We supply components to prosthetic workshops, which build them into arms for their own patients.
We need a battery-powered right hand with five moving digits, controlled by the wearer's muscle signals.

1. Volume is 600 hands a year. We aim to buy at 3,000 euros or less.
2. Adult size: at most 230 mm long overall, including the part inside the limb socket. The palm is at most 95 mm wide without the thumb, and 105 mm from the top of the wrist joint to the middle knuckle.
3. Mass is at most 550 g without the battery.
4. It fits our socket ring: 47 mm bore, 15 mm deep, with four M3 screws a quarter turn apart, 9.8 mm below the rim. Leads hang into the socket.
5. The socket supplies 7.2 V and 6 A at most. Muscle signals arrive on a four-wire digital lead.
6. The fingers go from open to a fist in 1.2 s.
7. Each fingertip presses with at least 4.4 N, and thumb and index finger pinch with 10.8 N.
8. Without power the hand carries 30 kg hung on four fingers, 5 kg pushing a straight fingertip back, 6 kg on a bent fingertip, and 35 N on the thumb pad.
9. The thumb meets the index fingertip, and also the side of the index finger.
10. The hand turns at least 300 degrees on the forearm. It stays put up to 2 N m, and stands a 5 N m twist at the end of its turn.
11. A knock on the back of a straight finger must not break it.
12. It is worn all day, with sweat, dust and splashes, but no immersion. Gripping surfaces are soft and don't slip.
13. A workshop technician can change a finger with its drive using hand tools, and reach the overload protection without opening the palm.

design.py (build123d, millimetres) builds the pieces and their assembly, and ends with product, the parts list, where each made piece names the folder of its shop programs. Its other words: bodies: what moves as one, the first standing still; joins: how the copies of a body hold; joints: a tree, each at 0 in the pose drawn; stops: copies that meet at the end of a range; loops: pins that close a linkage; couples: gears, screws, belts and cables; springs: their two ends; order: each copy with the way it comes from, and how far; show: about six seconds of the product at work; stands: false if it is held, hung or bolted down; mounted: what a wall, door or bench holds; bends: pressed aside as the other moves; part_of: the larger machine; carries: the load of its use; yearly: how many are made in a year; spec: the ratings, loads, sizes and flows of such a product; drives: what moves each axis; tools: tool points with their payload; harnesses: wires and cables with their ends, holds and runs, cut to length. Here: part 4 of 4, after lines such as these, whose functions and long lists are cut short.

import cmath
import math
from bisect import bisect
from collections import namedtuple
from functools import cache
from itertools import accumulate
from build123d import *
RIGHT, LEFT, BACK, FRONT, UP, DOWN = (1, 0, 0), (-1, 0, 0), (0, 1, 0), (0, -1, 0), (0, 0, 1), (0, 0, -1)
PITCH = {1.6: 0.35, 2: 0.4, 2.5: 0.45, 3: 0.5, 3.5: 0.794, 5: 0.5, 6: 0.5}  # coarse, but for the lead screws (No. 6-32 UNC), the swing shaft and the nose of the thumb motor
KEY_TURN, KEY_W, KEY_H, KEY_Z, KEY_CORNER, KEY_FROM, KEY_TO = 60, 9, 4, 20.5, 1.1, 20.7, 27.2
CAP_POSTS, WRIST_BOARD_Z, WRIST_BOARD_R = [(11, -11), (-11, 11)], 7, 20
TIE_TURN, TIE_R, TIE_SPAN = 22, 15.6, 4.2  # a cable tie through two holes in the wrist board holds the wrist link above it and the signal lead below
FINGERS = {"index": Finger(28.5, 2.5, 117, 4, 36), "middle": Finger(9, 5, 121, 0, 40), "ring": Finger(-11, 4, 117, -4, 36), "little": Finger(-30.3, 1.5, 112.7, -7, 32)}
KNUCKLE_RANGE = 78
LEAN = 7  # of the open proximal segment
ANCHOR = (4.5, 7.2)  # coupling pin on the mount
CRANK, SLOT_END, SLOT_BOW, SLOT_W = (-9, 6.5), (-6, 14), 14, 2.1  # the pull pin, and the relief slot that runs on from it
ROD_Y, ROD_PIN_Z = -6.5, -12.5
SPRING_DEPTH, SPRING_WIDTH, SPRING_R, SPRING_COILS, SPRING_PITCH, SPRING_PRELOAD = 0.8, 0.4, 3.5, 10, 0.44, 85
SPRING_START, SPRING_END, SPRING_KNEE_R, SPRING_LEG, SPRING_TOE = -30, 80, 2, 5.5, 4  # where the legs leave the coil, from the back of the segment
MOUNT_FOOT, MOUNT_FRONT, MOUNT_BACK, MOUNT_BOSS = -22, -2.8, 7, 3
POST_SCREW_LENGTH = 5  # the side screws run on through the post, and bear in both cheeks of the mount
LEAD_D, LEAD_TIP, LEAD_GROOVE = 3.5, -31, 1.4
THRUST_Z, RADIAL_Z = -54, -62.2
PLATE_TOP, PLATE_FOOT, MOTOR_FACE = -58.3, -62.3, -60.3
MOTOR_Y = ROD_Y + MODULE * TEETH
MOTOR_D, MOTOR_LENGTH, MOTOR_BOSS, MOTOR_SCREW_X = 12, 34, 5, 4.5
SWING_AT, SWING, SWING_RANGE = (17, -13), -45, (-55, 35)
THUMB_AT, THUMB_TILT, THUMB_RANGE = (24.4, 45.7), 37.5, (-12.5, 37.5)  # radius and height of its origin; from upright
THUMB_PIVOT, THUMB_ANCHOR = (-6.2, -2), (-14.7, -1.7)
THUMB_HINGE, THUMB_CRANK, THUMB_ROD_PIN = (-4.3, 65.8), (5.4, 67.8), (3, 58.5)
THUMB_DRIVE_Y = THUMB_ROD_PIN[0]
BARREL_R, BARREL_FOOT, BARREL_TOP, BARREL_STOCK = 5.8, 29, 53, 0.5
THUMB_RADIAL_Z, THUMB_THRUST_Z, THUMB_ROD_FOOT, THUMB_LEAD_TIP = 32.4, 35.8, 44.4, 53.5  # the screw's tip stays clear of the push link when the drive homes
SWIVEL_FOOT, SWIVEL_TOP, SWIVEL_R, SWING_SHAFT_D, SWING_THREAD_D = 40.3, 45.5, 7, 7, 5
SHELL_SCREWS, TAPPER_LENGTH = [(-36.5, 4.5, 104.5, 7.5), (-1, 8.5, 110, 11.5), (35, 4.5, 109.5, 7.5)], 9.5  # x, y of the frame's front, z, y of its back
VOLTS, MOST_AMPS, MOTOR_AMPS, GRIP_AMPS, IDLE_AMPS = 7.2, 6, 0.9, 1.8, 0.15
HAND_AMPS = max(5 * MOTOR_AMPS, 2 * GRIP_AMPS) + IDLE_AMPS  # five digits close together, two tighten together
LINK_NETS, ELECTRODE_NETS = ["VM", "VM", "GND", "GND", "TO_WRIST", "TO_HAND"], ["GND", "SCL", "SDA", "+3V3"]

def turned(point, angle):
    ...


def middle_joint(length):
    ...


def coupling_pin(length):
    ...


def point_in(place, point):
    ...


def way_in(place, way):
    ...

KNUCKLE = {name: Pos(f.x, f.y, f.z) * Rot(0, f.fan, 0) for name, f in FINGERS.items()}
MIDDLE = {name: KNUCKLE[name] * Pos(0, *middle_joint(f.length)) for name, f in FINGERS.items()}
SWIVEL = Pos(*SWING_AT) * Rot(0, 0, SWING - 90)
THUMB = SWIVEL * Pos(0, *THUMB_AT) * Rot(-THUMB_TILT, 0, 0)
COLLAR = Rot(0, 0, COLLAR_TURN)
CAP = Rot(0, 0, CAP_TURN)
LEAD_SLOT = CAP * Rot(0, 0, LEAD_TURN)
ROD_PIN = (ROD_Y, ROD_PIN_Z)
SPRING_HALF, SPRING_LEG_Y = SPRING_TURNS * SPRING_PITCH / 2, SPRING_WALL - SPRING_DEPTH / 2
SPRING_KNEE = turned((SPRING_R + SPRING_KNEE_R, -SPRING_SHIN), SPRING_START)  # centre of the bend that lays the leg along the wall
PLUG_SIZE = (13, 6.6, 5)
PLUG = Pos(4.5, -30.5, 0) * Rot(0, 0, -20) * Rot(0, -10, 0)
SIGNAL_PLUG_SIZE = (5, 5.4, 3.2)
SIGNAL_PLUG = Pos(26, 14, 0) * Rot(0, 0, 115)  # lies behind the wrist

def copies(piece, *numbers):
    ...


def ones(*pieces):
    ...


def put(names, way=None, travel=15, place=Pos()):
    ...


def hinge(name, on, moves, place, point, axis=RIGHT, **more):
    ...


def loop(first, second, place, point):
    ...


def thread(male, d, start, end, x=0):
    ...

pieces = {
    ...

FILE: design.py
    "Post screw": {"bought": f"pan head screw ISO 7045 M1.6 x {POST_SCREW_LENGTH}, A2-70, cross recess", "material": "stainless steel 304", "finish": "stainless steel", "grams": 0.12, "threads": [thread(True, 1.6, 0, -POST_SCREW_LENGTH)]},
    "Rim screw": {"bought": "countersunk screw ISO 7046 M2 x 5, cross recess", "material": "stainless steel 304", "finish": "stainless steel", "grams": 0.13, "threads": [thread(True, 2, -1, -5)]},
    "Back shell screw": {"bought": "countersunk tapping screw ISO 7050 ST2.2 x 9.5, cross recess", "material": "stainless steel 304", "finish": "stainless steel", "grams": 0.22,
                         "threads": [thread(True, 2, -0.9, -TAPPER_LENGTH) | {"d": 2.2, "pitch": -0.8}]},
    "Wrist board screw": {"bought": "thread-forming screw for plastics 2 x 5", "material": "steel", "finish": "zinc steel", "grams": 0.2, "threads": [thread(True, 2, 0, -5) | {"pitch": -0.9}]},
    "Barrel screw": {"bought": "slotted pan head screw ISO 1580 M2 x 4, thread lock", "material": "stainless steel 304", "finish": "stainless steel", "grams": 0.2, "threads": [thread(True, 2, 0, -4)]},
}

bodies = {
    "socket": ones("Wrist spigot", "Front collar", "Rear collar", "Stop key", "Collar pin", "Wrist bush", "Wrist disc spring", "Wrist shim", "Friction disc", "Friction ring", "End cap", "Wrist board"),
    "palm": [*ones("Wrist hub", "Stop pin", "Palm frame", "Main board", "Knuckle rim", "Palm shell", "Heel shell", "Back shell", "Button", "Glove", "Thumb base", "Friction washer", "Swing shaft", "Swing stop pin"),
             *copies("Hub screw", 1, 2, 3, 4), *copies("Frame pin", 1, 2), *copies("Pan screw", 1, 2, 3, 4), "Rim screw-1", *copies("Palm shell screw", 1, 2), *copies("Back shell screw", 1, 2, 3), *copies("Thumb base screw", 1, 2, 3), *copies("Disc spring", 1, 2, 3)],
}
joints = [{"name": "wrist", "type": "hinge", "on": "socket", "moves": "palm", "at": [0, 0, 20], "axis": UP, "range": [-175, 175], "holds_by": ["Friction disc-1", "Wrist hub-1"]}]
joins = [["Front collar-1", "Wrist spigot-1", "clamp"], ["Rear collar-1", "Wrist spigot-1", "clamp"], ["Stop key-1", "Rear collar-1", "press"], ["Wrist bush-1", "Wrist spigot-1", "press"], ["End cap-1", "Wrist spigot-1", "snap"],
         ["Collar pin-1", "Rear collar-1", "glue"], ["Stop pin-1", "Wrist hub-1", "glue"], ["Button-1", "Back shell-1", "glue"], ["Swing stop pin-1", "Thumb base-1", "press"],
         *([pin, piece, "press"] for pin in copies("Frame pin", 1, 2) for piece in ones("Wrist hub", "Palm frame"))]  # silicone is bonded with RTV silicone adhesive, on primer
loops, couples, springs, drives, stops, finger_steps = [], [], [], [], [], []
LEAD_TURNS = -360 / PITCH[LEAD_D]  # degrees of a lead screw for each mm that its rod rises

for n, (name, finger) in enumerate(FINGERS.items(), 1):
    at, a, b = KNUCKLE[name], 2 * n - 1, 2 * n
    size, k = {"index": ("Medium", 1), "middle": ("Long", 1), "ring": ("Medium", 2), "little": ("Short", 1)}[name]
    segment, skin, links = f"{size} finger segment-{k}", f"{size} finger skin-{k}", copies(f"{size} coupling link", 2 * k - 1, 2 * k)
    core, pad = ones("Little finger core", "Little finger pad") if name == "little" else (f"Finger tip core-{n}", f"Finger pad-{n}")
    housing, plate, mount, motor, shaft, screw, rod, pull, coil, rod_pin, pull_pin, still_race, running_race = (f"{piece}-{n}" for piece in (
        "Drive housing", "Gear plate", "Knuckle mount", "Gear motor", "Gear motor shaft", "Lead screw", "Nut rod", "Pull link", "Return spring", "Rod pin", "Pull pin", "Thrust bearing housing race", "Thrust bearing shaft race"))
    washer, stop_pin, arbor, plug, wiper, bush, upper_bush = (f"{piece}-{n}" for piece in ("Thrust washer", "Rod stop pin", "Spring arbor", "Rod plug", "Rod wiper", "Pivot bush", "Tip bush"))
    keepers = copies("Keeper pin", a, b)
    bodies["palm"] += [housing, plate, mount, motor, still_race, washer, stop_pin, bush, *(c for piece in ("Gear plate screw", "Motor screw", "Post screw", "Mount screw", "Bearing outer ring") for c in copies(piece, a, b))]
    bodies |= {f"{name} proximal": [segment, skin, *keepers, coil, *copies("Joint pin", a, b), *copies("Joint screw", a, b)], f"{name} tip": [core, pad, arbor, upper_bush],
               f"{name} coupler": [*links, *copies("Link pin", a, b), *copies("Link screw", a, b)], f"{name} rod": [rod, plug, wiper, rod_pin], f"{name} pull link": [pull, pull_pin], f"{name} motor": [shaft, f"Spur gear-{b}", f"Set screw-{b}"],
               f"{name} screw": [screw, running_race, f"Spur gear-{a}", f"Set screw-{a}", *copies("Bearing inner ring", a, b)]}
    joints += [hinge(f"{name} knuckle", "palm", f"{name} proximal", at, (0, 0), range=[0, KNUCKLE_RANGE]),
               hinge(f"{name} middle joint", f"{name} proximal", f"{name} tip", at, middle_joint(finger.length)),
               hinge(f"{name} coupler", "palm", f"{name} coupler", at, ANCHOR),
               hinge(f"{name} rod", "palm", f"{name} rod", at, (ROD_Y, MOUNT_FOOT), UP, type="slide"),
               hinge(f"{name} pull link", f"{name} rod", f"{name} pull link", at, ROD_PIN),
               hinge(f"{name} screw", "palm", f"{name} screw", at, (ROD_Y, RADIAL_Z), UP),
               hinge(f"{name} motor", "palm", f"{name} motor", at, (MOTOR_Y, PLATE_TOP), UP)]
    loops += [loop(f"{name} coupler", f"{name} tip", at, coupling_pin(finger.length)), loop(f"{name} pull link", f"{name} proximal", at, CRANK)]
    couples += [{"follows": f"{name} screw", "drive": f"{name} rod", "ratio": LEAD_TURNS, "between": [screw, rod]},
                {"follows": f"{name} motor", "drive": f"{name} screw", "ratio": -1, "between": copies("Spur gear", b, a)}]
    stops.append({"joint": f"{name} knuckle", "at": 0, "between": [segment, mount]})
    coiled = MIDDLE[name] * Rot(LEAN, 0, 0)
    springs.append({"copy": coil, "from": [f"{name} proximal", point_in(coiled, (-SPRING_HALF, SPRING_LEG_Y, SPRING_KNEE[1] - SPRING_LEG))],
                    "to": [f"{name} tip", point_in(coiled, (SPRING_HALF, *turned((SPRING_R, SPRING_TOE), SPRING_END)))]})
    # A finger closes within its rated torque and grips with its peak, which the screw then holds: 11 N at the straight tip, 17 to 21 N when bent.
    drives.append({"joint": f"{name} knuckle", "by": [motor, shaft], "rated": 0.75, "peak": 1.5, "speed": KNUCKLE_RANGE})
    joins += [[pad, core, "overmould"], [skin, segment, "glue"], [bush, mount, "glue"], [upper_bush, core, "glue"], *([keeper, segment, "press"] for keeper in keepers), [rod_pin, rod, "glue"], [pull_pin, pull, "glue"], [plug, rod, "glue"],
              [still_race, housing, "glue"], [running_race, screw, "glue"], [stop_pin, housing, "press"], *([ring, screw, "glue"] for ring in copies("Bearing inner ring", a, b)),
              *([pin, segment, "glue"] for pin in copies("Joint pin", a, b)), *([pin, links[1], "press"] for pin in copies("Link pin", a, b))]
    finger_steps += [
        {"group": f"{name} spring", "steps": [put(coil), put(arbor, LEFT, 8, at)]},
        {"group": f"{name} segment", "steps": [put(segment), put(skin, (0, *turned((-1, 0), LEAN)), 10, at)]},
        {"group": f"{name} tip", "steps": [put(core), put(pad, FRONT, 20, at), put(f"@{name} spring", DOWN, 14, at), put(upper_bush, LEFT, 12, at)]},
        {"group": f"{name} rod", "steps": [put(rod), put(plug, UP, 10, at), put(wiper, DOWN, 10, at)]},
        {"group": f"{name} housing", "steps": [put(housing), put(f"@{name} rod", DOWN, 52, at), put(stop_pin, LEFT, 12, at), put([still_race, running_race], DOWN, 14, at)]},  # the screw is turned into the rod as this goes on
        {"group": name, "steps": [put(plate), *(put(names, way, travel, at) for names, way, travel in [
            (washer, UP, 8), (screw, UP, 15), *(([f"Bearing outer ring-{i}", f"Bearing inner ring-{i}"], DOWN, 14) for i in (b, a)),
            ([motor, shaft], UP, 32), (copies("Motor screw", a, b), DOWN, 10), (f"@{name} housing", UP, 35), (copies("Gear plate screw", a, b), DOWN, 14),
            (f"Spur gear-{a}", DOWN, 8), (f"Set screw-{a}", RIGHT, 8), (f"Spur gear-{b}", DOWN, 8), (f"Set screw-{b}", BACK, 8), (pull, UP, 15), (rod_pin, LEFT, 12),
            (mount, UP, 32), (copies("Post screw", a, b), LEFT, 10), (bush, LEFT, 12), (links[0], LEFT, 8), (links[1], RIGHT, 8), (f"Link pin-{a}", RIGHT, 12), (f"Link screw-{a}", LEFT, 8),
            (f"@{name} segment", (0, *turned((0, 1), LEAN + 4.5)), 52), (f"Joint pin-{a}", RIGHT, 15), (f"Joint screw-{a}", LEFT, 8), (pull_pin, LEFT, 15), (keepers[0], LEFT, 8), (keepers[1], RIGHT, 8),
            (f"@{name} tip", (0, *turned((0, 1), LEAN)), 16), (f"Joint pin-{b}", RIGHT, 15), (f"Joint screw-{b}", LEFT, 8), (f"Link pin-{b}", RIGHT, 12), (f"Link screw-{b}", LEFT, 10)])]}]

bodies |= {
    "thumb swivel": ["Thumb swivel-1", "Thumb pivot pin-1", "Joint screw-9", "Link pin-9", "Link screw-9"],
    "thumb": [*ones("Thumb frame", "Thumb motor", "Rod guide", "Front thumb sleeve", "Rear thumb sleeve", "Front thumb skin", "Rear thumb skin", "Thumb boot", "Barrel pin", "Barrel screw"), "Pivot bush-5", "Thrust bearing housing race-5", "Thrust washer-5", "Bearing outer ring-9", *copies("Sleeve screw", 1, 2)],
    "thumb tip": ["Thumb tip core-1", "Thumb pad-1", "Barrel pin-2", "Barrel screw-2"],
    "thumb rod": ["Thumb nut rod-1"],
    "thumb wishbone": ["Thumb wishbone-1", "Thumb rod pin-1"],
    "thumb push link": ["Push link-1"],
    "thumb screw": ["Thumb lead screw-1", "Thumb motor shaft-1", "Thrust bearing shaft race-5", "Bearing inner ring-9"],
}
joints += [hinge("thumb swing", "palm", "thumb swivel", SWIVEL, (0, SWIVEL_FOOT), UP, range=SWING_RANGE, holds_by=["Disc spring-1", "Thumb swivel-1"]),
           hinge("thumb flexion", "thumb swivel", "thumb", THUMB, THUMB_PIVOT, range=THUMB_RANGE),
           hinge("thumb tip", "thumb", "thumb tip", THUMB, THUMB_HINGE),
           hinge("thumb rod", "thumb", "thumb rod", THUMB, (THUMB_DRIVE_Y, BARREL_TOP), UP, type="slide"),
           hinge("thumb wishbone", "thumb rod", "thumb wishbone", THUMB, THUMB_ROD_PIN),
           hinge("thumb push link", "thumb tip", "thumb push link", THUMB, THUMB_CRANK),
           hinge("thumb screw", "thumb", "thumb screw", THUMB, (THUMB_DRIVE_Y, THUMB_RADIAL_Z), UP)]
loops += [loop("thumb wishbone", "thumb swivel", THUMB, THUMB_ANCHOR), loop("thumb push link", "thumb wishbone", THUMB, THUMB_ROD_PIN)]
couples.append({"follows": "thumb screw", "drive": "thumb rod", "ratio": LEAD_TURNS, "between": ["Thumb lead screw-1", "Thumb nut rod-1"]})
# The thumb grips with its peak too: 26 to 28 N at the linked tip.
drives.append({"joint": "thumb flexion", "by": ["Thumb motor-1", "Thumb motor shaft-1"], "rated": 1.55, "peak": 3, "speed": THUMB_RANGE[1] - THUMB_RANGE[0]})
joins += [["Thumb pad-1", "Thumb tip core-1", "overmould"], ["Thumb pivot pin-1", "Thumb swivel-1", "press"], ["Link pin-9", "Thumb swivel-1", "press"], ["Thumb rod pin-1", "Thumb wishbone-1", "press"],
          *([c, "Thumb frame-1", "glue"] for c in ["Pivot bush-5", "Thrust bearing housing race-5", "Rod guide-1"]),
          *([c, "Thumb lead screw-1", "glue"] for c in ["Thrust bearing shaft race-5", "Bearing inner ring-9"]),
          *(["Thumb boot-1", half, "glue"] for half in ones("Front thumb sleeve", "Rear thumb sleeve")),
          *([f"{half} thumb skin-1", f"{half} thumb sleeve-1", "glue"] for half in ("Front", "Rear"))]


def finger_module(n):
    return [put(f"@{list(FINGERS)[n - 1]}", FRONT, 40), put(copies("Mount screw", 2 * n - 1, 2 * n), BACK, 25)]


order = [
    *finger_steps,
    {"group": "thumb tip", "steps": [put("Thumb tip core-1"), put("Thumb pad-1", FRONT, 15, THUMB)]},
    *({"group": f"{half.lower()} sleeve", "steps": [put(f"{half} thumb sleeve-1"), put(f"{half} thumb skin-1", FRONT, 10, THUMB)]} for half in ("Front", "Rear")),
    {"group": "thumb", "steps": [put("Thumb frame-1"), *(put(names, way, travel, THUMB) for names, way, travel in [
        ("Pivot bush-5", LEFT, 14), (["Bearing outer ring-9", "Bearing inner ring-9"], UP, 40), (["Thrust bearing housing race-5", "Thrust bearing shaft race-5"], UP, 35),
        (ones("Thumb motor", "Thumb motor shaft"), DOWN, 40), ("Thumb lead screw-1", UP, 40), ("Thrust washer-5", UP, 30), ("Rod guide-1", UP, 30), ("Thumb nut rod-1", UP, 27), ("Push link-1", UP, 15),
        ("Thumb wishbone-1", FRONT, 22), ("Thumb rod pin-1", LEFT, 18), ("@thumb tip", UP, 12), (copies("Barrel pin", 1, 2), RIGHT, 15), (copies("Barrel screw", 1, 2), LEFT, 8),
        ("@front sleeve", RIGHT, 12), ("@rear sleeve", LEFT, 12), ("Sleeve screw-1", RIGHT, 8), ("Sleeve screw-2", LEFT, 8)])]},
    {"group": "end cap", "steps": [put("End cap-1"), put("Wrist board-1", UP), put(copies("Wrist board screw", 1, 2), UP), put(ones("Power plug", "Signal plug"), RIGHT)]},
    {"group": "spigot", "steps": [put("Wrist spigot-1"), put("Wrist bush-1", UP), put("Wrist disc spring-1", UP), put("Wrist shim-1", UP), put("Friction disc-1", UP)]},
    {"group": "rear collar", "steps": [put("Rear collar-1"), put("Stop key-1", RIGHT, 15, COLLAR * Rot(0, 0, KEY_TURN)), put("Collar pin-1", FRONT, 10, COLLAR)]},
    {"group": "thumb base", "steps": [put("Thumb base-1"), *(put(name, UP) for name in [*ones("Swing stop pin", "Friction washer", "Thumb swivel"), *copies("Disc spring", 1, 2, 3)]), put("Swing shaft-1", UP, 22)]},
    {"group": "back shell", "steps": [put("Back shell-1"), put("Button-1", FRONT, 25)]},
    put("Wrist hub-1"), put("Stop pin-1", DOWN), put(copies("Frame pin", 1, 2), UP), put("Friction ring-1", UP), put("Palm frame-1", UP), put(copies("Hub screw", 1, 2, 3, 4), DOWN, 20),
    # A press holds the hub down on its spring while the collar is closed.
    put("@spigot", DOWN), put("@rear collar", BACK, 30, COLLAR), put("Front collar-1", FRONT, 30, COLLAR), put(copies("Collar screw", 1, 2), BACK, 30, COLLAR),
    *finger_module(1), *finger_module(2), *finger_module(3), *finger_module(4),
    put("@thumb base", FRONT, 30), put(copies("Thumb base screw", 1, 2, 3), BACK, 30),
    put("Knuckle rim-1", FRONT, 35), put("Rim screw-1", FRONT, 30), {"put": ["Palm shell-1"], "path": [[0, -6, 0], [6, -12, 0], [0, -25, 0]]}, put(copies("Palm shell screw", 1, 2), BACK, 30),
    put("@thumb", (0, 0.6, 0.8), 20, THUMB), put("Thumb pivot pin-1", RIGHT, 14, THUMB), put("Link pin-9", RIGHT, 10, THUMB), put(["Joint screw-9", "Link screw-9"], LEFT, 8, THUMB),
    put("Main board-1", BACK), put(copies("Pan screw", 1, 2, 3), BACK), put("@end cap", DOWN),
    put("Heel shell-1", BACK, 30), put("Pan screw-4", BACK),
    {"put": ["Glove-1"], "in_place": "opened"}, {"put": ["Thumb boot-1"], "in_place": "opened"},  # stretched on as one skin
    {"put": ["@back shell"], "path": [[0, 0, 2.6], [0, 30, 0]]}, put(copies("Back shell screw", 1, 2, 3), FRONT, 35),
]

# Supply: a 7.2 V pack and its switch are in the limb socket; 6 A at most.
#   BAT+  power lead -> wrist board: 5 A fuse, reverse protection -> VM
#   VM    two pairs of the wrist link, good for 6 A -> main board: five H-bridges, each limited to 1.8 A -> sockets with 2.5 A contacts -> motor leads
#   +3V3  one regulator on each board: processor, radio and electrode bus (signal lead); processor, button, buzzer and the five Hall encoders (motor leads)
# The processor reads each bridge's current, and starts and closes the digits at 0.9 A at most: 4.65 A in all, with which the wires are listed.
# Digits that have met the object are tightened two at a time, at 1.8 A for 0.3 s, and then switched off: 3.75 A in all.
# The screws lock themselves, so there are no brakes. Each drive homes on its open stop, at a fifth of its speed and 0.3 A, and has its full current to leave it.
MOTOR_LEAD = {"{}_M1": (28, "red", MOTOR_AMPS), "{}_M2": (28, "white", MOTOR_AMPS), "GND": (32, "black", 0.01), "+3V3": (32, "blue", 0.01), "{}_A": (32, "yellow", 0), "{}_B": (32, "green", 0)}
MOTOR_PLUG = {"amps": 2.5, "mm2": 0.09}
LINK_WIRES = {"VM": ("AWG24 silicone red", HAND_AMPS / 2), "GND": ("AWG24 silicone black", HAND_AMPS / 2)}
LINK_PLUG = {"ref": "J1", "amps": 3, "mm2": 0.22}
LINK_ARC = [point_in(CAP, (*turned((11.5, 0), turn), WRIST_BOARD_Z + 3)) for turn in (125, 90, 55)]
LINK_COIL = [point_in(CAP, (*turned((14 - k, 0), TIE_TURN - 45 * (k + 1)), 11.4 + 0.4 * k)) for k in range(7)]  # a loose turn in the spigot, which winds and unwinds with the wrist


def motor_lead(name, socket, motor, place, at, out, run, **more):
    return {"name": f"{name} motor lead", "after": "Main board-1", "runs": [["motor", *run, "board"]], **more,
            "ends": {"motor": {"on": motor, "by": "lead", "at": point_in(place, at), "out": way_in(place, out), "row": way_in(place, RIGHT), "pitch": 0.95}, "board": {"board": "Main board-1", "ref": socket, **MOTOR_PLUG}},
            "wires": [[net.format(name.upper()), f"motor.{pin}", f"board.{pin}", f"AWG{gauge} flex {colour}", amps] for pin, (net, (gauge, colour, amps)) in enumerate(MOTOR_LEAD.items(), 1)]}


def free_plug(copy, kind, place, size):
    return {"on": copy, "drawn": copy, "by": kind, "at": point_in(place, (0, 0, size[2] / 2)), "out": way_in(place, LEFT), "row": way_in(place, BACK)}


def board_tie(z):
    return {"tie": "Wrist board-1", "at": point_in(CAP, (*turned((TIE_R, 0), TIE_TURN), z)), "along": way_in(CAP, (*turned((0, -1), TIE_TURN), 0)), "after": "Wrist board-1"}


harnesses = [
    *(motor_lead(name, f"J{n + 1}", f"Gear motor-{n}", KNUCKLE[name], (0, MOTOR_Y + 3.5, MOTOR_FACE + MOTOR_LENGTH), (0, 0.6, 0.8), [length]) for n, (name, length) in enumerate(zip(FINGERS, (18, 17, 13, 16)), 1)),
    motor_lead("thumb", "J6", "Thumb motor-1", THUMB, (2, THUMB_DRIVE_Y - 1, BARREL_FOOT - MOTOR_LENGTH), (0.1, -0.7, -0.7), [26, "arm", 52, (8, -17, 49), (3, -5, 42), "post", 13.5],
               holds={"arm": {"tie": "Thumb swivel-1", "at": point_in(SWIVEL, (3.8, 8.8, 46.5)), "along": way_in(SWIVEL, (0.2, -0.2, 0.95))},
                      "post": {"tie": "Palm frame-1", "at": (3.1, 11.5, 43.2), "along": (0, 0.55, 0.85)}}),
    {"name": "wrist link", "after": "@end cap", "runs": [["wrist", 31, *LINK_ARC, "board", 104, *LINK_COIL, (0, 0, 18), (-1, 2, 31), "frame", 12, "palm"]],
     "ends": {"wrist": {"board": "Wrist board-1", **LINK_PLUG, "after": "Wrist board-1"}, "palm": {"board": "Main board-1", **LINK_PLUG, "fitted_in_place": True}},
     "holds": {"board": board_tie(WRIST_BOARD_Z + 2.9), "frame": {"tie": "Palm frame-1", "at": (-3.6, 11.5, 42.5), "along": (0, 0.55, 0.85)}},
     "wires": [[net, f"wrist.{pin}", f"palm.{pin}", *LINK_WIRES.get(net, ("AWG30 silicone yellow", 0))] for pin, net in enumerate(LINK_NETS, 1)]},
    {"name": "power lead", "after": "Power plug-1", "runs": [["board", 8, "arm", 19, "plug"]],
     "holds": {"arm": {"tie": "End cap-1", "at": point_in(LEAD_SLOT, (15.7, 0, 3.4)), "along": way_in(LEAD_SLOT, (0.92, 0, -0.39)), "after": "End cap-1"}},
     "ends": {"board": {"board": "Wrist board-1", "ref": "J2", "out": way_in(CAP, (-0.45, 0.75, -0.5)), "after": "Wrist board-1"}, "plug": free_plug("Power plug-1", "Nano-Fit 2", PLUG, PLUG_SIZE)},
     "wires": [["BAT+", "board.1", "plug.1", "AWG22 silicone red", HAND_AMPS], ["GND", "board.2", "plug.2", "AWG22 silicone black", HAND_AMPS]]},
    {"name": "signal lead", "after": "Signal plug-1", "holds": {"tie": board_tie(WRIST_BOARD_Z - 1.2)},
     "runs": [["board", 11.5, "tie"], {"via": ["tie", 66, (3, -22, 0), (18, -18, 1.2), (27, -4, 1.2), "plug"], "cover": "shrink"}],  # the tie grips the end of the adhesive-lined sleeve
     "ends": {"board": {"board": "Wrist board-1", "ref": "J3", "after": "Wrist board-1"}, "plug": free_plug("Signal plug-1", "PicoBlade 4", SIGNAL_PLUG, SIGNAL_PLUG_SIZE)},
     "wires": [[net, f"board.{pin}", f"plug.{pin}", "AWG32 PTFE black", 0.02] for pin, net in enumerate(ELECTRODE_NETS, 1)]},
]


def grip(index, middle, ring, little, thumb, swing):
    return {**{f"{name} knuckle": angle for name, angle in zip(FINGERS, (index, middle, ring, little))}, "thumb flexion": thumb, "thumb swing": swing}


product = {
    "name": "Myoelectric five-finger prosthetic hand",
    "yearly": 600,
    "pieces": pieces, "bodies": bodies, "joins": joins, "joints": joints, "loops": loops, "couples": couples, "springs": springs, "drives": drives, "order": order, "harnesses": harnesses,
    "stops": stops + [{"joint": "wrist", "at": end, "between": ["Stop pin-1", "Stop key-1"]} for end in (-175, 175)]
    + [{"joint": "thumb swing", "at": end, "between": ["Thumb swivel-1", "Swing stop pin-1"]} for end in SWING_RANGE],
    "bends": [["Glove-1", part] for part in [*ones("Thumb boot", "Thumb swivel", "Thumb wishbone", "Thumb frame", "Thumb motor"), "Thumb pivot pin-1", "Joint screw-9", "Link pin-9", "Link screw-9", "Pivot bush-5"]] + [["Thumb boot-1", "Thumb swivel-1"]],
    "tools": [{"on": "Finger pad-1", "at": point_in(MIDDLE["index"], (0, -23, 40)), "payload_kg": 0.45}, {"on": "Thumb pad-1", "at": point_in(THUMB, (0, -8, 92)), "payload_kg": 1.1}],
    "show": [{"move": move, "seconds": seconds} for move, seconds in [
        (grip(32.9, 0, 0, 0, 9, -32), 0.8),  # pinch
        (grip(0, 0, 0, 0, 0, 10), 0.8),
        (grip(55, 60, 60, 60, 0, 10), 0.9),
        (grip(55, 60, 60, 60, 24, 10), 0.7),  # key grip
        (grip(55, 60, 60, 60, 0, 10), 0.6),
        (grip(0, 0, 0, 0, 0, 0), 0.9),
        ({**grip(78, 78, 78, 78, 8, 0), "wrist": 40}, 1.1),  # fist
        ({**grip(0, 78, 78, 78, 8, 0), "wrist": -30}, 1.1),  # pointing
        ({**grip(0, 0, 0, 0, 0, 0), "wrist": 0}, 1.1),
        (grip(6, 20, 36, 46, 27, -12), 0.8),  # round a handle
        (grip(0, 0, 0, 0, 0, 0), 0.7)]],
    "stands": False, "mounted": ["Wrist spigot-1"], "part_of": "prosthetic arm",
    "carries": [{"on": [*ones("Long finger segment", "Short finger segment"), *copies("Medium finger segment", 1, 2)], "newtons": 294, "way": UP}],  # 30 kg hang on the fingers
    "spec": {"grams": 490, "size": [None, None, 207], "volts": VOLTS, "watts": round(VOLTS * MOST_AMPS),
             "work": [{"drive": "index knuckle", "by": "motor", "out": "index middle joint", "travel": 88, "newtons": 200, "rated": 750}],  # 4.4 N at the tip
             "loads": [{"on": "Finger tip core-2", "newtons": 49, "way": BACK, "at": point_in(MIDDLE["middle"], (0, -18, 38))},  # 5 kg on a straight finger
                       {"on": "Thumb tip core-1", "newtons": 35, "way": way_in(THUMB, BACK), "at": point_in(THUMB, (0, -1, 90))}]},  # two fingers press on the locked thumb
}
